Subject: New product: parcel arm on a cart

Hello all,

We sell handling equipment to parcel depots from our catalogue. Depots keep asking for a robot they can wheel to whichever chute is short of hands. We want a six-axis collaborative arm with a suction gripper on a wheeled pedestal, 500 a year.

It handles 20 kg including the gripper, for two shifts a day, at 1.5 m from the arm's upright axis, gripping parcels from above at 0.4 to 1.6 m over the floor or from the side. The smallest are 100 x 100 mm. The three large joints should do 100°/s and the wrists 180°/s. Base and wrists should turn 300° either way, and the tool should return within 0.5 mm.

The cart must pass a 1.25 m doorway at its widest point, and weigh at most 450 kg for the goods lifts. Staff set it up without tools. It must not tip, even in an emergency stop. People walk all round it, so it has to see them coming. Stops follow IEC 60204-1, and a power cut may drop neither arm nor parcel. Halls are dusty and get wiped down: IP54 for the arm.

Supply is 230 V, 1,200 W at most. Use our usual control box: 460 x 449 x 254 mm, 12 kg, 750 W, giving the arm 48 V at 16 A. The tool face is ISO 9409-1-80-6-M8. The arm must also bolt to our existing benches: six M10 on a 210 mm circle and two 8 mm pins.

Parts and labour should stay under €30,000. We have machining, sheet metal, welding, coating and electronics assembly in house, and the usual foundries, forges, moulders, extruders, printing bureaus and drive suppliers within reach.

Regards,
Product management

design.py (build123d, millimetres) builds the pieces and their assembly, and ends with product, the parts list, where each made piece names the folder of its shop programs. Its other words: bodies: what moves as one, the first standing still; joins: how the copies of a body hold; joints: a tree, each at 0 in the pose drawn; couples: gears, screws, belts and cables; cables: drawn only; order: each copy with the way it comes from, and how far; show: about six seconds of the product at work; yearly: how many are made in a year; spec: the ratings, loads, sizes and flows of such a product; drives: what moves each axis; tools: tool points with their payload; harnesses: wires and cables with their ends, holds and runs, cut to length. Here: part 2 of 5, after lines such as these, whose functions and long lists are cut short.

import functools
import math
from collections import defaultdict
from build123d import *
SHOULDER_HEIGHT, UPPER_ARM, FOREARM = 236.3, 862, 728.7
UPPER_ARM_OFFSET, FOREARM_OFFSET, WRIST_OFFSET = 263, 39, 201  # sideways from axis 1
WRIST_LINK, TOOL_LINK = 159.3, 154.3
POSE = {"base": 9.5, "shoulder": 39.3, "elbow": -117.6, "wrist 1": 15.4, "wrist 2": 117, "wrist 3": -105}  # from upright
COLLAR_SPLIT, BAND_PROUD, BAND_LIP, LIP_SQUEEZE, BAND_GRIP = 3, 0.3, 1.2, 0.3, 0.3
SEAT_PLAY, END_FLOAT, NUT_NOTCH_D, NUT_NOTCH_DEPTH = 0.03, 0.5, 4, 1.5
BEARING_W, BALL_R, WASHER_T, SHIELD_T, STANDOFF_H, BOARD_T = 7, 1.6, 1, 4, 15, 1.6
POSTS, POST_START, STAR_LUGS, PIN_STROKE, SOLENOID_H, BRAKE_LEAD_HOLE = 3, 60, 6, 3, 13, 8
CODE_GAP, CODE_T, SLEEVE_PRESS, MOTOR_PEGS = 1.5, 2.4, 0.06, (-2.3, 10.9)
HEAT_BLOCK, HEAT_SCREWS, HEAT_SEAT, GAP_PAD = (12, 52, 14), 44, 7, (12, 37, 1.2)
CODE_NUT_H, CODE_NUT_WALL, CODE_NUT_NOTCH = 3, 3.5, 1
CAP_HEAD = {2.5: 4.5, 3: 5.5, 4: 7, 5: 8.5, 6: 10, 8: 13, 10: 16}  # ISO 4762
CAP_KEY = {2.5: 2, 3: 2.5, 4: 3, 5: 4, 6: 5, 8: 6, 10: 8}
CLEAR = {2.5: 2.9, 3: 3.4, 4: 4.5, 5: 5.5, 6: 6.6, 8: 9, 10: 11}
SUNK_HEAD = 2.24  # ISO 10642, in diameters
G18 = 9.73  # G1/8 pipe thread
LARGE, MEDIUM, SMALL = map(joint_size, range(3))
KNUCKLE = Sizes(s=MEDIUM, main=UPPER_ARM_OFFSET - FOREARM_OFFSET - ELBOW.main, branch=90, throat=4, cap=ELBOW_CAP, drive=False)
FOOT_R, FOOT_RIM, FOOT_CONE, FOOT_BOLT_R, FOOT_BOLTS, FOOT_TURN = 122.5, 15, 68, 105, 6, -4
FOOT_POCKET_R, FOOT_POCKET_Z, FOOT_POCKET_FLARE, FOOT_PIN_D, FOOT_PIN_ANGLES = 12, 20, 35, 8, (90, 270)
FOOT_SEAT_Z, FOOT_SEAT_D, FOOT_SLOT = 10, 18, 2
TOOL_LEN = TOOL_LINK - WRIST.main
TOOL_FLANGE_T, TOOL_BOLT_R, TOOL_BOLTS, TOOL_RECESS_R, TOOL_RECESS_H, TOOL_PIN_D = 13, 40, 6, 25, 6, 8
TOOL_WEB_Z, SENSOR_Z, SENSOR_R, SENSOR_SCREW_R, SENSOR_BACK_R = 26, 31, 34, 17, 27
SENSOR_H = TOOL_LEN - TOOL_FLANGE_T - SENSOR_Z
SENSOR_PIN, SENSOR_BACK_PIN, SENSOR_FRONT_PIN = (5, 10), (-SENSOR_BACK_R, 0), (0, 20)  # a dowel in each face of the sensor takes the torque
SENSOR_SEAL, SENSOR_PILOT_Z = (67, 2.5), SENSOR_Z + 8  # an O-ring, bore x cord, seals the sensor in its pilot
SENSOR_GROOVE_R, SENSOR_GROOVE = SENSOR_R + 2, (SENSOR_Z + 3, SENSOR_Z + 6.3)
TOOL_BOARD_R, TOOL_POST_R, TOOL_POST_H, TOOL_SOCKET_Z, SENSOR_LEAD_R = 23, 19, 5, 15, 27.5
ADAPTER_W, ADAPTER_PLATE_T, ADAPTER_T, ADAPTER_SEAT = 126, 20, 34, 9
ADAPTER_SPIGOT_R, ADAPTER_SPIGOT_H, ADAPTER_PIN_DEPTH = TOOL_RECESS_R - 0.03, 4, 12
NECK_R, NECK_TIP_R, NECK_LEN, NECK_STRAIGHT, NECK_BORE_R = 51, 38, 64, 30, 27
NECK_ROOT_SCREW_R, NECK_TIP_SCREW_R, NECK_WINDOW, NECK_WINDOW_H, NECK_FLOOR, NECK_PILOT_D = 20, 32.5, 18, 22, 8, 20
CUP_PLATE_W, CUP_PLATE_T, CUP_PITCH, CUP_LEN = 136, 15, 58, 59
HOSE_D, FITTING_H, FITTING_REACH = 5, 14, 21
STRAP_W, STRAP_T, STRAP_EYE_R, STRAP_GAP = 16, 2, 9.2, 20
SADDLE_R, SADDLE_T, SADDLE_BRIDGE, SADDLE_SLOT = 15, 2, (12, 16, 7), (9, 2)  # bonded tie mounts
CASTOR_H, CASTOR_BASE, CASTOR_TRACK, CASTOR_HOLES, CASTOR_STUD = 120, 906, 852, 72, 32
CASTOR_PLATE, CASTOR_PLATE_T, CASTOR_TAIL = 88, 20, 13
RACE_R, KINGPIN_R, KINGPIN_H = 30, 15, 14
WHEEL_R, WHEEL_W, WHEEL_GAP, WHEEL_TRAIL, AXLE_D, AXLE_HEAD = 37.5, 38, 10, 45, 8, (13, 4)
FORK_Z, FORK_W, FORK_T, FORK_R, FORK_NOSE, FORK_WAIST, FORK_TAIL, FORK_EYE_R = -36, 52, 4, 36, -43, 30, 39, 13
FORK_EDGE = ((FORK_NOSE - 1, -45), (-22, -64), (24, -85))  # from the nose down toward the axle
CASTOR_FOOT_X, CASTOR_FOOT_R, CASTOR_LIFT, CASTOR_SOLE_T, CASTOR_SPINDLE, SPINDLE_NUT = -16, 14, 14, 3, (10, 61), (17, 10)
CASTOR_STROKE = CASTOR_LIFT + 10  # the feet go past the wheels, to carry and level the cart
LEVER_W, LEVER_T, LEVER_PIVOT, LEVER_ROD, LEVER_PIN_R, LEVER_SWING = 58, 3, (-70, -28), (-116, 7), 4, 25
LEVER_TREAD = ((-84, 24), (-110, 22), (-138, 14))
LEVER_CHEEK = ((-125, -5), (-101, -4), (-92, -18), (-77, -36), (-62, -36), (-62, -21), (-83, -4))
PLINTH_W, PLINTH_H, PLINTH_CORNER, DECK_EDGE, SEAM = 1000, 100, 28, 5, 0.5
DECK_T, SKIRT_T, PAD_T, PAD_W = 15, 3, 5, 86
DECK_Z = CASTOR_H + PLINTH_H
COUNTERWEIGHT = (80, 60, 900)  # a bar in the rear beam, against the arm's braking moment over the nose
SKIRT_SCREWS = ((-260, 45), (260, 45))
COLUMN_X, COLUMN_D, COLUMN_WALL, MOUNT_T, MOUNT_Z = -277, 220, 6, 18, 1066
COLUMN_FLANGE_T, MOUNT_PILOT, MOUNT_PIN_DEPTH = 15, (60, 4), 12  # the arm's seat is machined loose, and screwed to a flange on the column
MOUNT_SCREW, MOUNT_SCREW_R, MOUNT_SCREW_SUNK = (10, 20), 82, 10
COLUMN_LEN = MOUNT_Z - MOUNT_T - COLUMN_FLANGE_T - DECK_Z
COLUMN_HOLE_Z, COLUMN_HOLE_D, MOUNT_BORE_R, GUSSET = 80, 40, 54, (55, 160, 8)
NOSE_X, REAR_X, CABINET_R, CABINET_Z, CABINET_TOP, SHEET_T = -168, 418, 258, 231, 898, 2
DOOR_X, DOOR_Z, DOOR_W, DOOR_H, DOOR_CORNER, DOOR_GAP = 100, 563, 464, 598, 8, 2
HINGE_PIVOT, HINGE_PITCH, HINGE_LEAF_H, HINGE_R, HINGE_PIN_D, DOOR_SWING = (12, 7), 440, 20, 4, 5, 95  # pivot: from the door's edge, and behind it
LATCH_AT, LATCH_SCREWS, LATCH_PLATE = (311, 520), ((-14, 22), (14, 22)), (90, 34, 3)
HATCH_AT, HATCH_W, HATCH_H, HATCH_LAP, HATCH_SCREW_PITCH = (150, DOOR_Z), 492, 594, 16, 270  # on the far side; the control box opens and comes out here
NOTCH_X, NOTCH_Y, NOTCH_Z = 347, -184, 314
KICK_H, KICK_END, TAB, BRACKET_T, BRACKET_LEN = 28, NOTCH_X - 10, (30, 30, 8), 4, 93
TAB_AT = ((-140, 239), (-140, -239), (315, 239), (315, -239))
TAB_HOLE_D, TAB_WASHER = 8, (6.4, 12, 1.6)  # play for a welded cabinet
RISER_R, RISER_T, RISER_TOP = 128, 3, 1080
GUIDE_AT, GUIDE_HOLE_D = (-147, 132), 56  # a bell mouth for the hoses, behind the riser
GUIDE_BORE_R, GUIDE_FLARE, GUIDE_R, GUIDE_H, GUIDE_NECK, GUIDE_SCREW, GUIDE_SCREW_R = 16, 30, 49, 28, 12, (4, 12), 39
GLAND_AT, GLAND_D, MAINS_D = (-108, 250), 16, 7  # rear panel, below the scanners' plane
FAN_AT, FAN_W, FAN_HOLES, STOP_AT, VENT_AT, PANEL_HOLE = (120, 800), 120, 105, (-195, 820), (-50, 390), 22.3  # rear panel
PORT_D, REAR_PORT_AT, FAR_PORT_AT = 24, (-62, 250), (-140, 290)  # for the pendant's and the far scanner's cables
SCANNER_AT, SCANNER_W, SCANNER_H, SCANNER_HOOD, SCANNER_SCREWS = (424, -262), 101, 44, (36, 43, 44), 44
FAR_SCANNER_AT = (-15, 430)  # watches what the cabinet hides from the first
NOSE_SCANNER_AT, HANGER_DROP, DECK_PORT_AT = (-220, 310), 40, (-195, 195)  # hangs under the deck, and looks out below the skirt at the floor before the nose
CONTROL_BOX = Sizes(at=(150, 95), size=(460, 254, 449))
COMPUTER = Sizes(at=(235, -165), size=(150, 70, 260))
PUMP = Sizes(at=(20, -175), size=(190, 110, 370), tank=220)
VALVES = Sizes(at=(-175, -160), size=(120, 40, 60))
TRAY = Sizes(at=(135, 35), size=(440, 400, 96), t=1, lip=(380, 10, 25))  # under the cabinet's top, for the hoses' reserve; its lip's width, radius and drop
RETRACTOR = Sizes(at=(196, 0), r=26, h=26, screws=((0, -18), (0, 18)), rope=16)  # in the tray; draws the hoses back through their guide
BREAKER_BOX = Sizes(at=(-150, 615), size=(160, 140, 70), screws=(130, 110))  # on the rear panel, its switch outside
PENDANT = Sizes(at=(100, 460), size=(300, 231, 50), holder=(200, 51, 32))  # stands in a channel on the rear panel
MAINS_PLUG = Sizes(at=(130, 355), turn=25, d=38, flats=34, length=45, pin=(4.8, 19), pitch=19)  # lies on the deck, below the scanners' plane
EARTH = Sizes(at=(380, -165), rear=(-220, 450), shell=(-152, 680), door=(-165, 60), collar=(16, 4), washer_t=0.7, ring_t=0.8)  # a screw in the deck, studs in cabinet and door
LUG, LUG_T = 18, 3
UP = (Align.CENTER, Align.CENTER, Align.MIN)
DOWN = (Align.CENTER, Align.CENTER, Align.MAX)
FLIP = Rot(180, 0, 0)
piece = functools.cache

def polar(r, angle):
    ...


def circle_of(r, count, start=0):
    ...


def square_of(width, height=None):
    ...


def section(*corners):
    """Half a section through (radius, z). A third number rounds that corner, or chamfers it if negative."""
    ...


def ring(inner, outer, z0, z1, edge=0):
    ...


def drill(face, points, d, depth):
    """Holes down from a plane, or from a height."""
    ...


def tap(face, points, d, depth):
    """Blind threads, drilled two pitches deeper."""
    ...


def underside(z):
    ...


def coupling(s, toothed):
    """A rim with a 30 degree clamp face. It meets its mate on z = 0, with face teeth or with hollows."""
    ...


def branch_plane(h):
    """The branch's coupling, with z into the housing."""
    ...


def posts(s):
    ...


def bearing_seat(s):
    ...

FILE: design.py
def lead_floor(s):
    return s.stack_z + s.stack + 0.5


@piece
def make_end_shield(s):
    z, top, pilot = s.shield_z, s.rear_z + BEARING_W, s.stator_r
    with BuildPart() as shield:
        revolve(
            section(
                (bearing_seat(s), z - 1.5, -0.5), (pilot, z - 1.5, -0.4), (pilot, z), (s.carrier_r, z), (s.carrier_r, z + SHIELD_T, -0.3), (s.bearing_r + 3, z + SHIELD_T),
                (s.bearing_r + 3, top + 1.5, -0.3), (s.bearing_r - 1.5, top + 1.5), (s.bearing_r - 1.5, top + END_FLOAT), (bearing_seat(s), top + END_FLOAT),
            ),
            Axis.Z,
        )
        drill(z + SHIELD_T, posts(s), CLEAR[3], SHIELD_T)
        drill(z + SHIELD_T, [(0, -s.pin_at)], s.nose_d, SHIELD_T + 2)
        if s is not SMALL:
            drill(z + SHIELD_T, heat_screws(s), 3, SHIELD_T + 2)
        with BuildSketch(Plane.XY.offset(z - 2)):
            add(lead_notch(s))
        extrude(amount=SHIELD_T + 2, mode=Mode.SUBTRACT)
    return shield.part


def on_stage(s, out, across=0):
    """A place on the power stage."""
    return tuple(Vector(out, across).rotate(Axis.Z, s.stage_angle))[:2]


def heat_screws(s):
    return [on_stage(s, s.switch_r, side * HEAT_SCREWS / 2) for side in (-1, 1)]


@piece
def make_heat_block():
    """Leads the heat of the six transistors into the end shield."""
    h, screws = HEAT_BLOCK[2], circle_of(HEAT_SCREWS / 2, 2, 90)
    with BuildPart() as block:
        Box(*HEAT_BLOCK, align=UP)
        drill(h, screws, CLEAR[3], h)
        drill(h, screws, CAP_HEAD[3] + 0.5, h - HEAT_SEAT)
    return block.part


@piece
def make_gap_pad():
    with BuildPart() as pad:
        Box(*GAP_PAD, align=UP)
    return pad.part


def lead_notch(s):
    with BuildSketch() as notch:
        with Locations((0, s.carrier_r)):
            RectangleRounded(s.lead_slot, 22, 4.5)
    return notch.sketch


@piece
def make_stator(s):
    with BuildPart() as stator:
        revolve(ring(s.air_gap_r, s.stator_r, s.stack_z, s.stack_z + s.stack, -0.4), Axis.Z)
    return stator.part


@piece
def make_windings(s):
    inner, outer, top = s.air_gap_r + 1.3, s.stator_r - 2.2, s.stack_z + s.stack
    with BuildPart() as windings:
        revolve(section((inner, s.stack_z), (inner, s.stack_z - s.winding, -1.3), (outer, s.stack_z - s.winding, -1.3), (outer, s.stack_z)), Axis.Z)
        revolve(section((inner, top), (outer, top), (outer, top + s.winding, -1.3), (inner, top + s.winding, -1.3)), Axis.Z)
        with Locations((0, outer + 2.5, top + 1)):  # potted exit of the leads
            Box(s.lead_slot - 1, 11, s.winding - 1.5, align=UP)
    return windings.part


@piece
def make_rotor(s):
    with BuildPart() as rotor:
        z = s.stack_z - 2
        revolve(section((s.hub_r, z, -0.5), (s.air_gap_r - 0.6, z), (s.air_gap_r - 0.6, z + s.stack + 4), (s.hub_r, z + s.stack + 4)), Axis.Z)
    return rotor.part


@piece
def make_bearing_ring(s, outer):
    middle = (s.journal_r + s.bearing_r) / 2
    a, b = (middle + 0.1, s.bearing_r) if outer else (s.journal_r, middle - 0.1)
    with BuildPart() as bearing:
        revolve(section((a, 0, -0.4), (b, 0, -0.4), (b, BEARING_W, -0.4), (a, BEARING_W, -0.4)), Axis.Z)
        with Locations((0, 0, BEARING_W / 2)):
            Torus(middle, BALL_R + 0.05 * outer, mode=Mode.SUBTRACT if outer else Mode.ADD)
    return bearing.part


@piece
def make_shaft_seal(s):
    a, b, h = s.seal[0] / 2, s.seal[1] / 2, s.seal[2]
    with BuildPart() as seal:
        revolve(section((b, 0, -0.4), (b, h), (a + 0.8, h), (a - LIP_SQUEEZE, 1), (a + 0.7, 0.3), (a + 1.7, h - 1), (b - 1, h - 1), (b - 1, 0)), Axis.Z)
    return seal.part


@piece
def make_brake_star(s):
    with BuildPart() as star:
        with BuildSketch() as plan:
            Circle(s.pin_at - s.pin_d / 2 - 3)
            with PolarLocations(s.star_r / 2, STAR_LUGS):
                Rectangle(s.star_r, 1.6 * s.pin_d)
            fillet(plan.vertices(), 1)
            Circle(s.brake_seat_r + 0.15, mode=Mode.SUBTRACT)
        extrude(amount=s.star_t)
    return star.part


@piece
def make_brake_washer(s, thickness=WASHER_T):
    with BuildPart() as washer:
        revolve(ring(s.brake_seat_r + 0.4, s.washer_r, 0, thickness), Axis.Z)
    return washer.part


@piece
def make_brake_spacer(s):
    """Its two tabs make it turn with the shaft, so that only the friction washers slip."""
    with BuildPart() as spacer:
        with BuildSketch():
            Circle(s.washer_r)
            Circle(s.brake_seat_r + 0.2, mode=Mode.SUBTRACT)
            with PolarLocations(s.groove_r + 0.25, 2):
                Rectangle(2.5, s.groove_w - 0.3, align=(Align.MIN, Align.CENTER))
        extrude(amount=WASHER_T)
    return spacer.part


def nut_notches(s):
    return circle_of(s.nut_r + 0.5, 4)


@piece
def make_locking_ring(s):
    with BuildPart() as nut:
        revolve(ring(s.brake_seat_r, s.nut_r, 0, s.nut_h), Axis.Z)
        drill(s.nut_h, nut_notches(s), NUT_NOTCH_D, NUT_NOTCH_DEPTH)
    return nut.part


@piece
def make_solenoid(s):
    with BuildPart() as body:
        Cylinder(s.solenoid_d / 2, SOLENOID_H, align=UP)
        Cylinder(s.nose_d / 2, SHIELD_T + 1, align=DOWN)
        drill(SOLENOID_H - 2, [(0, 0)], s.pin_d + 2.1, 5 + PIN_STROKE)
        drill(SOLENOID_H - 2, [(0, 0)], s.pin_d + 0.06, 2 * SOLENOID_H)
    return body.part


@piece
def make_brake_pin(s):
    """Drawn pulled in, as while the arm is powered."""
    tip = s.star_z + s.star_t + 1 - s.shield_z - SHIELD_T
    with BuildPart() as pin:
        revolve(section((0, tip), (s.pin_d / 2, tip, -0.3), (s.pin_d / 2, SOLENOID_H - 7), (s.pin_d / 2 + 1, SOLENOID_H - 7), (s.pin_d / 2 + 1, SOLENOID_H - 2), (0, SOLENOID_H - 2)), Axis.Z)
    return pin.part


@piece
def make_motor_code_ring(s):
    bore, (a, b), top = s.journal_r - 0.5, s.tracks, s.track_z - s.code_z
    with BuildPart() as code:
        revolve(section((bore, 0, -0.2), (b, 0), (b, top), (a, top), (a, 3.3), (bore, 3.3)), Axis.Z)
    return code.part


@piece
def make_output_code_ring(s):
    with BuildPart() as code:
        revolve(section((s.code_seat_r, 0, -0.2), (s.tracks[1], 0), (s.tracks[1], CODE_T), (s.code_seat_r, CODE_T)), Axis.Z)
    return code.part


def code_nut_notches(s):
    return circle_of(s.code_seat_r + CODE_NUT_WALL + 0.5, 4)


@piece
def make_code_nut(s):
    """Clamps the output encoder's ring on the sleeve's shoulder. Undone, it frees the ring, and with it the drive board."""
    with BuildPart() as nut:
        revolve(ring(s.code_seat_r, s.code_seat_r + CODE_NUT_WALL, 0, CODE_NUT_H), Axis.Z)
        drill(CODE_NUT_H, code_nut_notches(s), NUT_NOTCH_D, CODE_NUT_NOTCH)
    return nut.part


@piece
def make_drive_board(s):
    with BuildPart() as board:
        with BuildSketch():
            Circle(s.carrier_r)
            Circle(s.sleeve_r + 1, mode=Mode.SUBTRACT)
            add(lead_notch(s), mode=Mode.SUBTRACT)
        extrude(amount=BOARD_T)
        drill(BOARD_T, posts(s), 3.2, BOARD_T)
        drill(BOARD_T, [(0, -s.pin_at)], BRAKE_LEAD_HOLE, BOARD_T)
        if s is not SMALL:  # pegs of the Mega-Fit socket
            drill(BOARD_T, [on_stage(s, s.motor_plug_r + MOTOR_PEGS[0], side * MOTOR_PEGS[1]) for side in (-1, 1)], 3, BOARD_T)
    return board.part


# ---------------------------------------------------------------- tool end


def tool_posts():
    return circle_of(TOOL_POST_R, 2, 90)


@piece
def make_tool_body():
    s, end = SMALL, TOOL_LEN - TOOL_FLANGE_T - 0.8
    with BuildPart() as body:
        revolve(section((s.bore_r, s.gap), (s.r, s.gap), (s.r, end, -0.4), (SENSOR_R + 2, end), (SENSOR_R + 2, SENSOR_PILOT_Z), (SENSOR_R, SENSOR_PILOT_Z, -0.4), (SENSOR_R, SENSOR_Z), (8, SENSOR_Z), (8, TOOL_WEB_Z), (s.bore_r, TOOL_WEB_Z)), Axis.Z)
        revolve(ring(0, SENSOR_GROOVE_R, *SENSOR_GROOVE), Axis.Z, mode=Mode.SUBTRACT)
        add(coupling(s, False))
        web = SENSOR_Z - TOOL_WEB_Z
        drill(SENSOR_Z, circle_of(SENSOR_BACK_R, 4, 45), CLEAR[5], web)
        drill(SENSOR_Z, tool_posts(), 3, web)
        drill(SENSOR_Z, [(SENSOR_LEAD_R, 0)], 8, web)
        drill(SENSOR_Z, [SENSOR_BACK_PIN], SENSOR_PIN[0] - 0.02, web)
        side = Plane((-s.r, 0, TOOL_SOCKET_Z), z_dir=(-1, 0, 0))
        drill(side, [(0, 0)], 8, s.r - s.bore_r + 1)  # M8 tool socket
        drill(side, [(0, 0)], 12, 3)
    return body.part


@piece
def make_tool_flange():
    """ISO 9409-1-80-6-M8, with its face on z = 0."""
    with BuildPart() as flange:
        revolve(section((0, -TOOL_FLANGE_T), (SMALL.r, -TOOL_FLANGE_T, -0.4), (SMALL.r, 0, -1), (TOOL_RECESS_R, 0, -0.4), (TOOL_RECESS_R, -TOOL_RECESS_H), (0, -TOOL_RECESS_H)), Axis.Z)
        drill(0, [(0, 0)], 16, TOOL_FLANGE_T)  # centres on the sensor
        drill(0, circle_of(TOOL_BOLT_R, TOOL_BOLTS, 30), 8, TOOL_FLANGE_T)
        drill(0, [(TOOL_BOLT_R, 0)], TOOL_PIN_D + 0.01, TOOL_FLANGE_T)  # H7
        drill(0, [SENSOR_FRONT_PIN], SENSOR_PIN[0] - 0.02, TOOL_FLANGE_T)
        with Locations(Plane.XY.offset(-TOOL_RECESS_H)), PolarLocations(SENSOR_SCREW_R, 6):  # sunk, to leave the recess free
            CounterSinkHole(CLEAR[5] / 2, SUNK_HEAD * 5 / 2, TOOL_FLANGE_T, 90)
    return flange.part


@piece
def make_force_sensor():
    h, (pin, length) = SENSOR_H, SENSOR_PIN
    with BuildPart() as sensor:
        revolve(section((0, 0), (SENSOR_R - 0.02, 0, -0.5), (SENSOR_R - 0.02, h - 1), (24, h - 1), (24, h), (7.98, h), (7.98, h + 3, -0.5), (0, h + 3)), Axis.Z)
        drill(underside(0), circle_of(SENSOR_BACK_R, 4, 45), 5, 9)
        drill(h, circle_of(SENSOR_SCREW_R, 6), 5, 11)
        for face, at in ((underside(0), SENSOR_BACK_PIN), (h, SENSOR_FRONT_PIN)):
            drill(face, [at], pin + 0.01, length / 2 + 0.5)  # H7
    return sensor.part


@piece
def make_o_ring(bore, cord):
    with BuildPart() as seal:
        Torus((bore + cord) / 2, cord / 2)
    return seal.part


@piece
def make_tool_board():
    with BuildPart() as board:
        Cylinder(TOOL_BOARD_R, BOARD_T, align=UP)
        drill(BOARD_T, tool_posts(), 3.2, BOARD_T)
    return board.part


@piece
def make_socket(thread, length, head, height):
    """A round panel socket, its thread toward -z."""
    with BuildPart() as socket:
        Cylinder(thread / 2, length, align=DOWN)
        Cylinder(head / 2, height, align=UP)
        drill(height, [(0, 0)], 0.7 * head, 1.5)
    return socket.part


# ---------------------------------------------------------------- gripper

CUPS = [(i * CUP_PITCH, j * CUP_PITCH) for i in (-1, 0, 1) for j in (-1, 0, 1)]


@piece
def make_adapter():
    with BuildPart() as adapter:
        with BuildSketch():
            RectangleRounded(ADAPTER_W, ADAPTER_W, 6)
        extrude(amount=ADAPTER_PLATE_T)
        Cylinder(NECK_R, ADAPTER_T, align=UP)
        bolts = circle_of(TOOL_BOLT_R, TOOL_BOLTS, 30)  # ISO 9409-1-80-6-M8
        drill(ADAPTER_T, bolts, CLEAR[8], ADAPTER_T)
        drill(ADAPTER_T, bolts, 14, ADAPTER_T - ADAPTER_SEAT)
        Cylinder(ADAPTER_SPIGOT_R, ADAPTER_SPIGOT_H, align=DOWN)
        drill(underside(0), [(TOOL_BOLT_R, 0)], TOOL_PIN_D - 0.03, ADAPTER_PIN_DEPTH)
        tap(ADAPTER_T, neck_root_screws(), 6, 14)
        drill(ADAPTER_T, [(0, 0)], NECK_PILOT_D, ADAPTER_T + ADAPTER_SPIGOT_H)
    return adapter.part


def neck_root_screws():
    return circle_of(NECK_ROOT_SCREW_R, 4, 45)


@piece
def make_neck():
    pilot = NECK_PILOT_D / 2 - 0.05
    with BuildPart() as neck:
        revolve(
            section(
                (0, -3), (pilot, -3, -0.5), (pilot, 0), (NECK_R, 0), (NECK_R, NECK_STRAIGHT, 25), (NECK_TIP_R, NECK_LEN - 18, 10), (NECK_TIP_R, NECK_LEN),
                (NECK_BORE_R, NECK_LEN), (NECK_BORE_R, NECK_FLOOR), (0, NECK_FLOOR),
            ),
            Axis.Z,
        )
        drill(NECK_FLOOR, neck_root_screws(), CLEAR[6], NECK_FLOOR)
        tap(NECK_LEN, circle_of(NECK_TIP_SCREW_R, 4, 45), 5, 12)
        with Locations((0, -NECK_R, NECK_LEN)):  # way out for the middle cup's hose
            Box(NECK_WINDOW, 60, NECK_WINDOW_H, align=DOWN, mode=Mode.SUBTRACT)
    return neck.part


@piece
def make_cup_plate():
    with BuildPart() as plate:
        with BuildSketch():
            RectangleRounded(CUP_PLATE_W, CUP_PLATE_W, 10)
        extrude(amount=CUP_PLATE_T)
        drill(CUP_PLATE_T, CUPS, G18, CUP_PLATE_T)
        drill(CUP_PLATE_T, circle_of(NECK_TIP_SCREW_R, 4, 45), CLEAR[5], CUP_PLATE_T)
        drill(CUP_PLATE_T, circle_of(NECK_TIP_SCREW_R, 4, 45), 9.5, 5)
    return plate.part


@piece
def make_cup_stem(cup):
    with BuildPart() as stem:
        with BuildSketch():
            RegularPolygon(7.5, 6, major_radius=False)
        extrude(amount=cup.stem)
        Cylinder(G18 / 2, 7, align=DOWN)
        Cylinder(5, cup.stem + 3, align=UP)
        Hole(2.5)
    return stem.part


@piece
def make_cup(cup):
    first, last = cup.stem + 3, CUP_LEN - 5
    steps = 2 * cup.folds
    folds = [Vector(cup.fold if k % 2 else cup.waist, first + k * (last - first) / steps) for k in range(steps + 1)]
    with BuildPart() as bellows:
        with BuildSketch(Plane.XZ):
            with BuildLine():
                for inset in (0, 2):
                    Spline([p - (inset, 0) for p in folds], tangents=((0, 1), (0, 1)))
                Polyline((cup.waist, last), (cup.lip, CUP_LEN), (cup.lip - 2, CUP_LEN), (cup.waist - 2, last))
                Polyline((cup.waist, first), (cup.waist, cup.stem), (5, cup.stem), (5, first), (cup.waist - 2, first))
            make_face()
        revolve(axis=Axis.Z)
    return bellows.part


@piece
def make_elbow_fitting():
    with BuildPart() as fitting:
        with BuildSketch():
            RegularPolygon(6.5, 6, major_radius=False)
        extrude(amount=5)
        Cylinder(G18 / 2, 6, align=DOWN)
        Cylinder(6.4, FITTING_H + 6.4, align=UP)
        with Locations(Plane((0, 0, FITTING_H), z_dir=(1, 0, 0))):
            Cylinder(6, FITTING_REACH, align=UP)
        drill(FITTING_H + 2, [(0, 0)], 4.2, FITTING_H + 8)
        drill(Plane.YZ.offset(FITTING_REACH), [(0, FITTING_H)], HOSE_D, FITTING_REACH - 1)
    return fitting.part


def strap_eye(strap):
    """The middle of a strap's eye, with z along the hoses."""
    return Rot(0, strap.skew, 0) * Pos((strap.r + STRAP_T) / math.cos(math.radians(strap.skew)) + STRAP_EYE_R, 0, 0) * Rot(strap.lean, 0, 0)


@piece
def make_strap(strap):
    """A hook-and-loop strap round a tube, with an eye for the hoses on +x. Its ends meet in a buckle, or leave a gap if it is stuck on."""
    with BuildPart() as band:
        with BuildSketch(Plane.XY.offset(-strap.r)):
            Circle(strap.r + STRAP_T)
            with PolarLocations(strap.r + STRAP_T, 1, strap.ends):
                RectangleRounded(8, strap.gap or 16, 2, mode=Mode.SUBTRACT if strap.gap else Mode.ADD)
        extrude(amount=2 * strap.r)
        with Locations(Rot(0, strap.skew, 0)):
            Box(3 * strap.r, 3 * strap.r, STRAP_W, mode=Mode.INTERSECT)
        with Locations(strap_eye(strap)):
            Cylinder(STRAP_EYE_R + STRAP_T + 0.5, STRAP_W)
            Cylinder(STRAP_EYE_R, 2 * STRAP_W, mode=Mode.SUBTRACT)
        Cylinder(strap.r, 2 * strap.r, mode=Mode.SUBTRACT)
    return band.part


@piece
def make_saddle(saddle):
    """A pliable tie mount, as it lies on a barrel along y, with its sole on z = 0. Its bridge is turned the way the hoses go"""
    with BuildPart() as mount:
        Cylinder(SADDLE_R, saddle.r)
        with Locations(Location((0, 0, -saddle.r), (90, 0, 0))):
            Cylinder(saddle.r + SADDLE_T, 3 * SADDLE_R, mode=Mode.INTERSECT)
            Cylinder(saddle.r, 3 * SADDLE_R, mode=Mode.SUBTRACT)
        with Locations(Location((0, 0, 0.5), (0, 0, saddle.turn))):
            Box(*SADDLE_BRIDGE[:2], SADDLE_BRIDGE[2] - 0.5, align=UP)
            with Locations((0, 0, SADDLE_T)):
                Box(2 * SADDLE_R, *SADDLE_SLOT, align=UP, mode=Mode.SUBTRACT)
    return mount.part


# ---------------------------------------------------------------- plinth

EQUIPMENT = (PUMP, CONTROL_BOX, COMPUTER, VALVES)
SIDE_LUGS = (CONTROL_BOX, COMPUTER)  # the others have theirs at the ends
BRACKET_PLACES = (Pos(*SCANNER_AT, DECK_Z) * Rot(0, 0, -45), Pos(*FAR_SCANNER_AT, DECK_Z) * Rot(0, 0, 90))
HANGER = Pos(*NOSE_SCANNER_AT, DECK_Z - DECK_T) * Rot(0, 180, 0)
SCANNER_PLACES = (*BRACKET_PLACES, HANGER * Pos(0, 0, HANGER_DROP))
BRACKET_SCREW, BRACKET_SCREWS = (4, 12), square_of(50)


def lug_holes(unit):
    length, width, _ = unit.size
    return [(0, side * (width + LUG) / 2) if unit in SIDE_LUGS else (side * (length + LUG) / 2, 0) for side in (-1, 1)]


def deck_threads():
    """Tapped holes in the deck by size"""
    lugs = [(unit.at[0] + x, unit.at[1] + y) for unit in EQUIPMENT for x, y in lug_holes(unit)]
    return {BRACKET_SCREW[0]: [tuple((place * Pos(*p)).position)[:2] for place in (*BRACKET_PLACES, HANGER) for p in BRACKET_SCREWS], 6: [*lugs, EARTH.at]}


@piece
def make_deck():
    with BuildPart() as deck:
        with BuildSketch():
            RectangleRounded(PLINTH_W, PLINTH_W, PLINTH_CORNER)
        extrude(amount=DECK_T)
        fillet(deck.edges().group_by(Axis.Z)[-1], DECK_EDGE)
        for d, points in deck_threads().items():
            drill(DECK_T, points, d, DECK_T)
        drill(DECK_T, TAB_AT, TAB_HOLE_D, DECK_T)
        drill(DECK_T, [DECK_PORT_AT], PORT_D, DECK_T)
    return deck.part


@piece
def make_skirt():
    with BuildPart() as skirt:
        with BuildSketch():
            RectangleRounded(PLINTH_W, PLINTH_W, PLINTH_CORNER)
            RectangleRounded(PLINTH_W - 2 * SKIRT_T, PLINTH_W - 2 * SKIRT_T, PLINTH_CORNER - SKIRT_T, mode=Mode.SUBTRACT)
            with Locations((PLINTH_W / 2, 0)):  # welded seam at the rear
                Rectangle(4 * SKIRT_T, SEAM, mode=Mode.SUBTRACT)
        extrude(amount=PLINTH_H - DECK_T)
        drill(Plane.YZ.offset(SKIRT_T - PLINTH_W / 2), SKIRT_SCREWS, 6, SKIRT_T)
    return skirt.part


@piece
def make_beam(size, length):
    w, h, wall = size
    with BuildPart() as beam:
        with BuildSketch(Plane.YZ):
            RectangleRounded(w, h, 2 * wall)
            RectangleRounded(w - 2 * wall, h - 2 * wall, wall, mode=Mode.SUBTRACT)
        extrude(amount=length / 2, both=True)
    return beam.part


@piece
def make_counterweight():
    w, h, length = COUNTERWEIGHT
    with BuildPart() as bar:
        Box(length, w, h)
    return bar.part


@piece
def make_castor_pad():
    with BuildPart() as pad:
        with BuildSketch():
            RectangleRounded(PAD_W, PAD_W, 10)
        extrude(amount=PAD_T)
    return pad.part

@piece
def make_column():
    with BuildPart() as column:
        revolve(ring(COLUMN_D / 2 - COLUMN_WALL, COLUMN_D / 2, 0, COLUMN_LEN), Axis.Z)
        drill(Plane.YZ.offset(COLUMN_D / 2), [(0, COLUMN_HOLE_Z)], COLUMN_HOLE_D, 3 * COLUMN_WALL)
    return column.part


@piece
def make_gusset():
    w, h, t = GUSSET
    with BuildPart() as gusset:
        with BuildSketch():
            Polygon((10, 0), (w, 0), (w, 12), (12, h), (0, h), (0, 10), align=None)
        extrude(amount=t)
    return gusset.part


def mount_screws():
    return circle_of(MOUNT_SCREW_R, FOOT_BOLTS)


@piece
def make_column_flange():
    with BuildPart() as flange:
        revolve(ring(MOUNT_PILOT[0] + 0.4, FOOT_R, 0, COLUMN_FLANGE_T), Axis.Z)
        drill(COLUMN_FLANGE_T, mount_screws(), MOUNT_SCREW[0], COLUMN_FLANGE_T)
    return flange.part


@piece
def make_mounting_plate():
    (pilot, h), d = MOUNT_PILOT, MOUNT_SCREW[0]
    with BuildPart() as plate:
        revolve(section((MOUNT_BORE_R, -h), (pilot, -h, -1), (pilot, 0), (FOOT_R, 0), (FOOT_R, MOUNT_T), (MOUNT_BORE_R, MOUNT_T)), Axis.Z)
        drill(MOUNT_T, mount_screws(), CLEAR[d], MOUNT_T)
        drill(MOUNT_T, mount_screws(), FOOT_SEAT_D, MOUNT_SCREW_SUNK)
        drill(MOUNT_T, circle_of(FOOT_BOLT_R, FOOT_BOLTS), 10, MOUNT_T)
        drill(MOUNT_T, [polar(FOOT_BOLT_R, a) for a in FOOT_PIN_ANGLES], FOOT_PIN_D - 0.03, MOUNT_PIN_DEPTH)
    return plate.part


@piece
def make_castor_head():
    """Top plate of a levelling castor, with two lugs and the pivot of its pedal."""
    half, inside = CASTOR_PLATE / 2, LEVER_W / 2 - LEVER_T - 0.1
    (y, z), tail = LEVER_PIVOT, -half - CASTOR_TAIL
    with BuildPart() as head:
        with BuildSketch():
            with Locations((0, -CASTOR_TAIL / 2)):
                RectangleRounded(CASTOR_PLATE, CASTOR_PLATE + CASTOR_TAIL, 6)
        extrude(amount=-CASTOR_PLATE_T)
        fillet(head.edges().group_by(Axis.Z)[0], 1.5)
        with BuildSketch(Plane.YZ.offset(-inside), Plane.YZ.offset(inside - LEVER_T)) as lug:
            Polygon((tail + 6, -3), (y - 8, -3), (y - 8, z - 7), (y + 6, z - 7), (tail + 6, 3 - CASTOR_PLATE_T), align=None)
            fillet(lug.vertices(), 4)
        extrude(amount=LEVER_T, dir=(1, 0, 0))
        with Locations(Plane.YZ), Locations(LEVER_PIVOT):
            Cylinder(LEVER_PIN_R, LEVER_W + 2)
            with Locations(*[(0, 0, side * (LEVER_W / 2 + 1.6)) for side in (-1, 1)]):
                Cylinder(LEVER_PIN_R + 2.5, 3)
        drill(0, square_of(CASTOR_HOLES), CLEAR[8], CASTOR_PLATE_T)
        drill(KINGPIN_H + 1 - CASTOR_PLATE_T, [(0, 0)], 2 * KINGPIN_R + 0.2, KINGPIN_H + 1)
        revolve(ring(KINGPIN_R + 3, half - 3, 3 - CASTOR_PLATE_T, 0), Axis.Z, mode=Mode.SUBTRACT)  # room of the ratchet
    return head.part


@piece
def make_castor_lever():
    """A pedal pressed to a channel, with a rod riveted between its cheeks."""
    with BuildPart() as lever:
        with BuildSketch(Plane.YZ) as cheek:
            Polygon(*LEVER_TREAD, *LEVER_CHEEK, align=None)
            fillet(cheek.vertices(), 2.5)
            with Locations(LEVER_PIVOT):
                Circle(LEVER_PIN_R + 0.05, mode=Mode.SUBTRACT)
        extrude(amount=LEVER_W / 2, both=True)
        with BuildSketch(Plane.YZ):
            under = [(y, z - LEVER_T) for y, z in LEVER_TREAD]
            Polygon((0, under[0][1]), *under, (under[-1][0], -CASTOR_H), (0, -CASTOR_H), align=None)
            with Locations(LEVER_ROD):
                Circle(LEVER_PIN_R, mode=Mode.SUBTRACT)
        extrude(amount=LEVER_W / 2 - LEVER_T, both=True, mode=Mode.SUBTRACT)
        with Locations(Plane.YZ), Locations(LEVER_ROD):
            Cylinder(LEVER_PIN_R - 0.5, LEVER_W + 3)
    return lever.part


@piece
def make_castor_foot():
    """Drawn raised, with its sole on z = 0."""
    d, length = CASTOR_SPINDLE
    with BuildPart() as foot:
        revolve(section((0, CASTOR_SOLE_T), (CASTOR_FOOT_R, CASTOR_SOLE_T), (CASTOR_FOOT_R, 7, 2), (d / 2, 9), (d / 2, length), (d / 2 + 2, length), (d / 2 + 2, length + 3), (0, length + 3)), Axis.Z)
    return foot.part


def fork_plan(inset):
    """A round nose that narrows to two flat cheeks."""
    centre, half = FORK_NOSE + FORK_R, FORK_W / 2
    x, y = polar(FORK_R, 70)
    with BuildSketch() as plan:
        with BuildLine():
            ThreePointArc((centre + x, y), (FORK_NOSE, 0), (centre + x, -y))
            Polyline((centre + x, -y), (FORK_WAIST, -half), (2 * WHEEL_TRAIL, -half), (2 * WHEEL_TRAIL, half), (FORK_WAIST, half), (centre + x, y))
        make_face()
        if inset:
            offset(amount=-inset, kind=Kind.INTERSECTION)
    return plan.sketch


@piece
def make_castor_fork():
    """A pressed shell, cut away under its nose, where the foot stands."""
    top, axle = -CASTOR_PLATE_T - 0.2, (WHEEL_TRAIL, WHEEL_R - CASTOR_H)
    d, length = CASTOR_SPINDLE
    end, guide = CASTOR_LIFT - CASTOR_H + length + 3, CASTOR_STROKE + 6
    with BuildPart() as fork:
        extrude(up(FORK_Z) * fork_plan(0), CASTOR_H, dir=(0, 0, -1))
        fillet(fork.edges().group_by(Axis.Z)[-1], FORK_T + 1)
        extrude(up(FORK_Z - FORK_T) * fork_plan(FORK_T), CASTOR_H, dir=(0, 0, -1), mode=Mode.SUBTRACT)
        with BuildSketch(Plane.XZ):
            eye = [(axle[0] + x, axle[1] + z) for x, z in (polar(FORK_EYE_R - 0.1, a) for a in (240, 15))]
            Polygon((FORK_EDGE[0][0], FORK_Z + 1), *FORK_EDGE, *eye, (FORK_TAIL, FORK_Z + 1), align=None)
            with Locations(axle):
                Circle(FORK_EYE_R)
        extrude(amount=2 * FORK_R, both=True, mode=Mode.INTERSECT)
        revolve(section((0, top + KINGPIN_H), (KINGPIN_R, top + KINGPIN_H), (KINGPIN_R, top), (RACE_R, top), (RACE_R, FORK_Z - 1, -6), (0, FORK_Z - 1)), Axis.Z)
        with Locations(Plane.XZ), Locations(axle):
            Cylinder(AXLE_D / 2, FORK_W)
            for side in (Location(), FLIP):
                with Locations(side * up(WHEEL_W / 2 + 0.3)):
                    Cylinder(AXLE_D - 1, (FORK_W - WHEEL_W) / 2 - 1, align=UP)
                with Locations(side * up(FORK_W / 2)):
                    add(make_hexagon(*AXLE_HEAD))
        with Locations((CASTOR_FOOT_X, 0, end - guide)):
            Cylinder(d, FORK_Z - 1 - end + guide, align=UP)
            add(FLIP * make_hexagon(*SPINDLE_NUT))
        drill(end, [(CASTOR_FOOT_X, 0)], d + 0.1, length)
        drill(end, [(CASTOR_FOOT_X, 0)], d + 4.1, CASTOR_STROKE + 3)
    return fork.part


@piece
def make_castor_wheel():
    w, r, gap = WHEEL_W / 2, WHEEL_R, WHEEL_GAP / 2
    half = [(AXLE_D / 2 + 0.05, w), (11, w), (13, w - 2), (r - 9, w - 2), (r - 6, w), (r, w, 3), (r, gap, 3), (12, gap)]
    with BuildPart() as wheel:
        revolve(section(*half, *[(p[0], -p[1], *p[2:]) for p in half[::-1]]), Axis.Z)
    return wheel.part


# ---------------------------------------------------------------- cabinet


def cabinet_plan(inset, rear):
    r = CABINET_R - inset
    nose = Edge.make_three_point_arc((NOSE_X, r), (NOSE_X - r, 0), (NOSE_X, -r))
    return Face(Wire([nose, *Wire.make_polygon([(NOSE_X, -r), (rear, -r), (rear, r), (NOSE_X, r)], close=False).edges()]))


SIDE = Plane.XZ.offset(CABINET_R)
FAR_SIDE = Plane.XZ.offset(SHEET_T - CABINET_R)  # its inner face
HATCH_SCREWS = [(side * (HATCH_W + HATCH_LAP) / 2, row * HATCH_SCREW_PITCH) for side in (-1, 1) for row in (-1, 0, 1)]


def side_openings():
    """The door's opening and the scanner's notch, in x and z."""
    with BuildSketch() as openings:
        with Locations((DOOR_X, DOOR_Z)):
            RectangleRounded(DOOR_W + DOOR_GAP, DOOR_H + DOOR_GAP, DOOR_CORNER + DOOR_GAP / 2)
        with Locations((NOTCH_X, NOTCH_Z)):
            RectangleRounded(200, 200, 16, align=(Align.MIN, Align.MAX))
    return openings.sketch


def far_openings():
    """The hatch and the port for a cable, in x and z"""
    with BuildSketch() as openings:
        with Locations(HATCH_AT):
            RectangleRounded(HATCH_W, HATCH_H, DOOR_CORNER)
            with Locations(*HATCH_SCREWS):
                Circle(CLEAR[5] / 2)
        with Locations(FAR_PORT_AT):
            Circle(PORT_D / 2)
    return openings.sketch


@piece
def make_shell():
    with BuildPart() as shell:
        with BuildSketch(Plane.XY.offset(CABINET_Z)):
            add(cabinet_plan(0, REAR_X))
            add(cabinet_plan(SHEET_T, REAR_X + 1), mode=Mode.SUBTRACT)
        extrude(amount=CABINET_TOP - SHEET_T - CABINET_Z)
        with BuildSketch(SIDE):
            add(side_openings())
        extrude(amount=-SHEET_T, mode=Mode.SUBTRACT)
        with BuildSketch(FAR_SIDE):
            add(far_openings())
        extrude(amount=-SHEET_T, mode=Mode.SUBTRACT)
    return shell.part


@piece
def make_kick_strip():
    with BuildPart() as strip:
        with BuildSketch():
            add(cabinet_plan(SHEET_T, REAR_X - SHEET_T))
            add(cabinet_plan(2 * SHEET_T, REAR_X), mode=Mode.SUBTRACT)
            with Locations((KICK_END, 0)):
                Rectangle(200, 2 * CABINET_R, align=(Align.MIN, Align.MAX), mode=Mode.SUBTRACT)
        extrude(amount=KICK_H)
    return strip.part


@piece
def make_cabinet_top():
    with BuildPart() as top:
        extrude(cabinet_plan(0, REAR_X), SHEET_T, dir=(0, 0, 1))
        drill(SHEET_T, [(COLUMN_X, 0)], 2 * (RISER_R - RISER_T), SHEET_T)
        drill(SHEET_T, [GUIDE_AT], GUIDE_HOLE_D, SHEET_T)
        drill(Plane((*GUIDE_AT, SHEET_T)), guide_screws(), CLEAR[GUIDE_SCREW[0]], SHEET_T)
    return top.part


def guide_screws():
    return circle_of(GUIDE_SCREW_R, 3, 45)


@piece
def make_hose_guide():
    """The hoses slide over its flare, whichever way the arm draws them"""
    neck = GUIDE_HOLE_D / 2 - 0.3
    with BuildPart() as guide:
        revolve(section((GUIDE_BORE_R, -GUIDE_NECK, 9), (neck, -GUIDE_NECK, -1), (neck, 0), (GUIDE_R, 0), (GUIDE_R, GUIDE_H, 2), (GUIDE_BORE_R, GUIDE_H, GUIDE_FLARE)), Axis.Z)
        tap(underside(0), [(x, -y) for x, y in guide_screws()], *GUIDE_SCREW)
    return guide.part


@piece
def make_rear_panel():
    """In y and z of the cabinet"""
    with BuildPart() as panel:
        with BuildSketch():
            with Locations((0, CABINET_Z)):
                Rectangle(2 * (CABINET_R - SHEET_T), CABINET_TOP - SHEET_T - CABINET_Z, align=(Align.CENTER, Align.MIN))
            with Locations((NOTCH_Y, NOTCH_Z)):
                RectangleRounded(200, 200, 16, align=Align.MAX, mode=Mode.SUBTRACT)
            with Locations(FAN_AT, VENT_AT):
                with GridLocations(0, 10, 1, 11):
                    SlotOverall(90, 7, mode=Mode.SUBTRACT)
            with Locations(FAN_AT):
                with Locations(*square_of(FAN_HOLES)):
                    Circle(CLEAR[4] / 2, mode=Mode.SUBTRACT)
            with Locations(STOP_AT, BREAKER_BOX.at):
                Circle(PANEL_HOLE / 2, mode=Mode.SUBTRACT)
            with Locations(BREAKER_BOX.at), Locations(*square_of(*BREAKER_BOX.screws)):
                Circle(CLEAR[5] / 2, mode=Mode.SUBTRACT)
            with Locations(GLAND_AT):
                Circle(GLAND_D / 2 + 0.2, mode=Mode.SUBTRACT)
            with Locations(REAR_PORT_AT):
                Circle(PORT_D / 2, mode=Mode.SUBTRACT)
        extrude(amount=SHEET_T)
    return panel.part


@piece
def make_riser():
    with BuildPart() as riser:
        revolve(ring(RISER_R - RISER_T, RISER_R, 0, RISER_TOP - CABINET_TOP), Axis.Z)
    return riser.part


@piece
def make_tab():
    with BuildPart() as tab:
        Box(*TAB, align=UP)
        drill(TAB[2], [(0, 0)], 6, TAB[2])
    return tab.part


@piece
def make_hatch():
    """Its screws bear on bare seats, which earths it"""
    with BuildPart() as hatch:
        with BuildSketch():
            RectangleRounded(HATCH_W + 2 * HATCH_LAP, HATCH_H + 2 * HATCH_LAP, DOOR_CORNER)
        extrude(amount=SHEET_T)
        drill(SHEET_T, HATCH_SCREWS, CLEAR[5], SHEET_T)
    return hatch.part


@piece
def make_hinge_frame():
    """Concealed weld-on hinge, about its pin. This half reaches round the door's edge"""
    r, sheet, room = HINGE_R, -HINGE_PIVOT[1], HINGE_PIVOT[0] + 6
    with BuildPart() as frame:
        with BuildSketch():
            Polygon((-room - 16, sheet), (-room, sheet), (-room, room), (-r, room), (-r, 0), (r, 0), (r, room + 5), (-room - 5, room + 5), (-room - 5, -3), (-room - 16, -3), align=None)
            Circle(r)
        extrude(amount=HINGE_LEAF_H, dir=(0, 0, -1))
        Cylinder(HINGE_PIN_D / 2, HINGE_LEAF_H + 0.2, align=UP)
        with Locations((0, 0, HINGE_LEAF_H + 0.2)):
            Cylinder(r, 1.5, align=UP)
    return frame.part


@piece
def make_hinge_leaf():
    r, sheet = HINGE_R, -HINGE_PIVOT[1]
    with BuildPart() as leaf:
        with BuildSketch():
            Polygon((-r, 0), (-r, sheet), (16, sheet), (16, -4), (r, 0), align=None)
            Circle(r)
            Circle(HINGE_PIN_D / 2 + 0.05, mode=Mode.SUBTRACT)
        extrude(amount=HINGE_LEAF_H)
    return leaf.part


@piece
def make_latch():
    """A push on the door lets its magnet spring out, and the door with it"""
    with BuildPart() as latch:
        with Locations((0, LATCH_SCREWS[0][1])):
            Box(40, 20, 2, align=UP)
        with Locations((0, 29)):
            Box(16, 38, 13, align=UP)
        with Locations(Plane((0, 0, 7), z_dir=(0, 1, 0))):
            Cylinder(5, 10, align=UP)
        drill(2, LATCH_SCREWS, CLEAR[3], 2)
    return latch.part


@piece
def make_latch_plate():
    """Welded to the shell beside the door, and cut back behind it"""
    length, width, t = LATCH_PLATE
    with BuildPart() as plate:
        with BuildSketch() as plan:
            Polygon((-25, 8), (25, 8), (25, 0), (length - 25, 0), (length - 25, width), (-25, width), align=None)
            fillet(plan.vertices(), 2)
        extrude(amount=t)
        drill(t, LATCH_SCREWS, 3, t)
    return plate.part


@piece
def make_pendant_holder():
    """A channel that the pendant stands in"""
    (length, width, height), t = PENDANT.holder, SHEET_T
    with BuildPart() as holder:
        with BuildSketch(Plane.YZ):
            add(channel(width, height, t))
        extrude(amount=length / 2, both=True)
    return holder.part


@piece
def make_hose_tray():
    """A channel in which the hoses' bight slides, with a rounded lip where they come in"""
    (length, width, height), t, (lip, r, drop) = TRAY.size, TRAY.t, TRAY.lip
    with BuildPart() as tray:
        with BuildSketch(Plane.YZ):
            add(channel(width, height, t))
        extrude(amount=length / 2, both=True)
        with BuildSketch(Plane.XZ):
            with Locations((-length / 2 - r - 3 * t, t)):
                RectangleRounded(4 * drop, 4 * drop, r + t, align=(Align.MIN, Align.MAX))
                with Locations((t, -t)):
                    RectangleRounded(4 * drop, 4 * drop, r, align=(Align.MIN, Align.MAX), mode=Mode.SUBTRACT)
                Rectangle(r + 3 * t, drop, align=(Align.MIN, Align.MAX), mode=Mode.INTERSECT)
        extrude(amount=lip / 2, both=True)
        with Locations(RETRACTOR.at):
            drill(t, RETRACTOR.screws, CLEAR[5], t)
    return tray.part


def channel(width, height, t):
    with BuildSketch() as bent:
        RectangleRounded(width + 2 * t, 4 * height, 2 * t, align=(Align.CENTER, Align.MIN))
        with Locations((0, t)):
            RectangleRounded(width, 4 * height, t, align=(Align.CENTER, Align.MIN), mode=Mode.SUBTRACT)
        Rectangle(2 * width, 2 * height, mode=Mode.INTERSECT)
    return bent.sketch


@piece
def make_door():
    """It has no handle: it turns on concealed hinges, and opens at a push."""
    with BuildPart() as door:
        with BuildSketch():
            RectangleRounded(DOOR_W - DOOR_GAP, DOOR_H - DOOR_GAP, DOOR_CORNER - DOOR_GAP / 2)
        extrude(amount=SHEET_T)
    return door.part


@piece
def make_scanner_bracket(drop=0):
    """Its screws are sunk, so that the scanner slides out along it."""
    t, d = BRACKET_T, BRACKET_SCREW[0]
    with BuildPart() as bracket:
        with BuildSketch(Plane.YZ):
            add(channel(SCANNER_W, SCANNER_H + drop, t))
        extrude(amount=BRACKET_LEN / 2, both=True)
        drill(Plane.XZ.offset(SCANNER_W), scanner_screws(drop), CLEAR[5], 2 * SCANNER_W)
        with Locations(Plane.XY.offset(t)), Locations(*BRACKET_SCREWS):
            CounterSinkHole(CLEAR[d] / 2, SUNK_HEAD * d / 2, t, 90)
    return bracket.part


def scanner_screws(drop=0):
    return [(side * SCANNER_SCREWS / 2, 0.55 * SCANNER_H + drop) for side in (-1, 1)]


@piece
def make_scanner():
    low, high, h = SCANNER_HOOD
    with BuildPart() as scanner:
        with Locations((0, 0, BRACKET_T)):
            Box(SCANNER_W, SCANNER_W, SCANNER_H, align=UP)
        fillet(scanner.edges(), 4)
        top = BRACKET_T + SCANNER_H
        revolve(section((0, top), (low, top), (high, top + h - 6), (high, top + h, 2), (0, top + h)), Axis.Z)
        for side in (1, -1):
            drill(Plane.XZ.rotated((0, 0, 90 - 90 * side)).offset(SCANNER_W / 2), scanner_screws(), 5, 9)
    return scanner.part


# ---------------------------------------------------------------- bought equipment


@piece
def make_equipment(unit):
    length, width, height = unit.size
    with BuildPart() as case:
        with Locations(*lug_holes(unit)):
            Box(*((60, LUG) if unit in SIDE_LUGS else (LUG, min(width, 60))), LUG_T, align=UP)
        drill(LUG_T, lug_holes(unit), CLEAR[6], LUG_T)
        if unit is PUMP:  # tank, motor barrel and pump head
            Box(length, width, unit.tank, align=UP)
            Box(length, 60, unit.tank + 30, align=UP)
            with Locations(Location((0, 0, unit.tank + 10 + width / 2), (0, 90, 0))):
                Cylinder(width / 2 - 2, length - 4)
            with Locations((35 - length / 2, 0)):
                Box(70, width, height, align=UP)
        else:
            Box(length, width, height, align=UP)
        if unit is CONTROL_BOX:  # carrying handle and door lock
            with BuildSketch(Plane.XZ):
                with Locations((0, height)):
                    RectangleRounded(150, 80, 18)
                    RectangleRounded(116, 52, 8, mode=Mode.SUBTRACT)
            extrude(amount=11, both=True)
            with Locations(Location((40 - length / 2, width / 2, height / 2), (90, 0, 0))):
                Cylinder(14, 10)
        if unit is COMPUTER:  # cooling fins
            with Locations((0, -width / 2, 20)):
                with GridLocations(14, 0, 9, 1):
                    Box(8, 24, height, align=UP, mode=Mode.SUBTRACT)
        if unit is VALVES:
            drill(height, valve_ports(), HOSE_D, 15)
    return case.part


@piece
def make_retractor():
    with BuildPart() as reel:
        Cylinder(RETRACTOR.r, RETRACTOR.h, align=UP)
        fillet(reel.edges().sort_by(Axis.Z)[-1], 4)
        drill(underside(0), RETRACTOR.screws, 5, 11)
    return reel.part


def valve_ports():
    return [(13 * (k - 4), 0) for k in range(len(CUPS))]


@piece
def make_breaker_box():
    with BuildPart() as case:
        Box(*BREAKER_BOX.size, align=DOWN)
        drill(0, square_of(*BREAKER_BOX.screws), 5, 10)
        drill(0, [(0, 0)], 22, 12)
    return case.part


@piece
def make_switch_handle():
    with BuildPart() as handle:
        revolve(section((0, -12), (11, -12), (11, 0), (32, 0), (32, 6), (24, 6), (24, 16, 2), (0, 16)), Axis.Z)
        with BuildSketch(Plane.XY.offset(16)):
            SlotOverall(48, 12, rotation=90)
        extrude(amount=18)
    return handle.part


@piece
def make_pendant():
    width, height, depth = PENDANT.size
    with BuildPart() as pendant:
        Box(width, height, depth, align=(Align.CENTER, Align.MIN, Align.MIN))
        fillet(pendant.edges(), 8)
        with Locations((-20, height / 2 + 10, depth)):  # screen
            Box(230, 150, 2, mode=Mode.SUBTRACT)
        for y, r, h in ((height - 35, 16, 22), (height - 85, 8, 3)):  # stop button, power button
            with Locations((width / 2 - 28, y, depth)):
                Cylinder(r, h, align=UP)
    return pendant.part


@piece
def make_fan():
    with BuildPart() as fan:
        with BuildSketch():
            RectangleRounded(FAN_W, FAN_W, 6)
            Circle(FAN_W / 2 - 3, mode=Mode.SUBTRACT)
            Circle(22)
            with PolarLocations(39, 7):
                Rectangle(38, 14)
        extrude(amount=25)
        drill(25, square_of(FAN_HOLES), CLEAR[4], 25)
    return fan.part


@piece
def make_stop_button():
    with BuildPart() as button:
        revolve(section((0, -47), (10.5, -47), (10.5, -13), (11, -13), (11, 0), (14.75, 0), (14.75, 11), (10, 11), (10, 20), (20, 20), (20, 39, 8), (0, 39)), Axis.Z)
    return button.part


@piece
def make_gland():
    with BuildPart() as gland:
        with BuildSketch():
            RegularPolygon(11, 6, major_radius=False)
        extrude(amount=16)
        revolve(section((0, -9), (GLAND_D / 2, -9), (GLAND_D / 2, 1), (10, 1), (10, 23, 4), (0, 23)), Axis.Z)
        Hole(MAINS_D / 2)
    return gland.part


@piece
def make_mains_plug():
    """Along x from its cable, with flats where the earth contacts lie"""
    p = MAINS_PLUG
    with BuildPart() as body:
        with BuildSketch(Plane.YZ):
            Circle(p.d / 2)
            Rectangle(2 * p.d, p.flats, mode=Mode.INTERSECT)
        extrude(amount=p.length)
        with BuildSketch(Plane.YZ.offset(p.length)):
            with Locations((-p.pitch / 2, 0), (p.pitch / 2, 0)):
                Circle(p.pin[0] / 2)
        extrude(amount=p.pin[1])
    return body.part


@piece
def make_grommet(hole, wall, barb):
    r, bore = hole / 2, hole / 2 - 2.5
    with BuildPart() as grommet:
        revolve(section((bore, -3, 1.4), (r - 1, -3), (r + barb, 0), (r, 0), (r, wall), (r + 4, wall), (r + 4, wall + 4, 2), (bore, wall + 4, 4)), Axis.Z)
    return grommet.part


# ---------------------------------------------------------------- standard parts


@piece
def make_screw(d, length):
    """ISO 4762."""
    with BuildPart() as screw:
        Cylinder(CAP_HEAD[d] / 2, d, align=UP)
        Cylinder(d / 2, length, align=DOWN)
        with BuildSketch(Plane.XY.offset(d)):
            RegularPolygon(CAP_KEY[d] / 2, 6, major_radius=False)
        extrude(amount=-0.55 * d, mode=Mode.SUBTRACT)
    return screw.part


@piece
def make_sunk_screw(d, length):
    """ISO 10642."""
    head = SUNK_HEAD * d / 2
    with BuildPart() as screw:
        revolve(section((0, -length), (d / 2, -length), (d / 2, d / 2 - head), (head, 0), (0, 0)), Axis.Z)
        with BuildSketch():
            RegularPolygon(0.3 * d, 6, major_radius=False)
        extrude(amount=-0.4 * d, mode=Mode.SUBTRACT)
    return screw.part


@piece
def make_button_screw(d, length):
    """ISO 7380."""
    r, h = 0.875 * d, 0.55 * d
    with BuildPart() as screw:
        revolve(section((0, -length), (d / 2, -length), (d / 2, 0), (r, 0), (r, h, 0.85 * h), (0, h)), Axis.Z)
        with BuildSketch(Plane.XY.offset(h)):
            RegularPolygon(d / 3, 6, major_radius=False)
        extrude(amount=-0.35 * d, mode=Mode.SUBTRACT)
    return screw.part


@piece
def make_washer(bore, outside, thickness):
    with BuildPart() as washer:
        revolve(ring(bore / 2, outside / 2, 0, thickness), Axis.Z)
    return washer.part


@piece
def make_lock_nut(d, flats, hexagon, height):
    """ISO 10511."""
    with BuildPart() as nut:
        add(make_hexagon(flats, hexagon, hole=(d, hexagon)))
        revolve(ring(d / 2, 0.45 * flats, hexagon, height), Axis.Z)
    return nut.part


@piece
def make_hexagon(flats, height, shank=(0, 0), hole=(0, 0)):
    """A hexagon bolt, standoff or nut: shank and hole as diameter and length."""
    with BuildPart() as hexagon:
        with BuildSketch():
            RegularPolygon(flats / 2, 6, major_radius=False)
        extrude(amount=height)
        if shank[0]:
            Cylinder(shank[0] / 2, shank[1], align=DOWN)
        if hole[0]:
            drill(height, [(0, 0)], *hole)
    return hexagon.part


@piece
def make_weld_nut():
    """DIN 977, M5"""
    with BuildPart() as nut:
        add(make_hexagon(8, 5))
        Cylinder(7.75, 1, align=UP)
        drill(5, [(0, 0)], 5, 5)
    return nut.part


@piece
def make_lock_washer():
    """DIN 6797 A, M6: its teeth bite through the coat."""
    with BuildPart() as washer:
        with BuildSketch():
            Circle(5.5)
            Circle(3.2, mode=Mode.SUBTRACT)
            with PolarLocations(5.5, 8):
                Rectangle(2.4, 1.6, mode=Mode.SUBTRACT)
        extrude(amount=EARTH.washer_t)
    return washer.part


@piece
def make_stud(d, length):
    with BuildPart() as stud:
        revolve(section((0, 0), (d / 2, 0), (d / 2, length, -0.5), (0, length)), Axis.Z)
    return stud.part


@piece
def make_earth_stud():
    d, h = EARTH.collar
    with BuildPart() as stud:
        Cylinder(d / 2, h, align=UP)
        add(make_stud(6, h + 10))
    return stud.part


@piece
def make_pin(d, length):
    with BuildPart() as pin:
        revolve(ring(0, d / 2, 0, length, -min(0.1 * d, 0.07 * length)), Axis.Z)
    return pin.part


# ---------------------------------------------------------------- the links in the pose

FLOOR = Location()
MOUNT = Pos(COLUMN_X, 0, MOUNT_Z) * Rot(0, 0, FOOT_TURN)
TURRET = Pos(COLUMN_X, 0, MOUNT_Z + SHOULDER_HEIGHT) * Rot(0, 0, POSE["base"])
UPPER = TURRET * Pos(0, UPPER_ARM_OFFSET, 0) * Rot(0, POSE["shoulder"], 0)
FORE = UPPER * Pos(0, FOREARM_OFFSET - UPPER_ARM_OFFSET, UPPER_ARM) * Rot(0, POSE["elbow"], 0)
LINK_4 = FORE * Pos(0, WRIST_OFFSET - FOREARM_OFFSET, FOREARM) * Rot(0, POSE["wrist 1"], 0)
LINK_5 = LINK_4 * Pos(0, 0, WRIST_LINK) * Rot(0, 0, POSE["wrist 2"])
TOOL = LINK_5 * Rot(-90, 0, 0) * Pos(0, 0, TOOL_LINK) * Rot(0, 0, POSE["wrist 3"])
TOOL_ROOT = TOOL * Pos(0, 0, -TOOL_LEN)
CUP_PLATE = TOOL * Pos(0, 0, ADAPTER_T + NECK_LEN)
X, Y, Z = Vector(1, 0, 0), Vector(0, 1, 0), Vector(0, 0, 1)


def point(frame, *xyz):
    return [round(v, 4) for v in (frame * Pos(*xyz)).position]


def way(frame, direction):
    return [round(v, 7) for v in (frame * Pos(direction)).position - frame.position]


def up(z):
    return Pos(0, 0, z)


def seated(h, crossing, inward, branch):
    """A housing's place, from where its two axes cross and the ways that they point."""
    return crossing * Location(Plane(-inward * h.main, branch, inward))


def branch_of(h, frame):
    return frame * branch_plane(h).location


KNUCKLE_AT = seated(KNUCKLE, FORE, -Y, Z)
KNUCKLE_BRANCH = branch_of(KNUCKLE, KNUCKLE_AT)
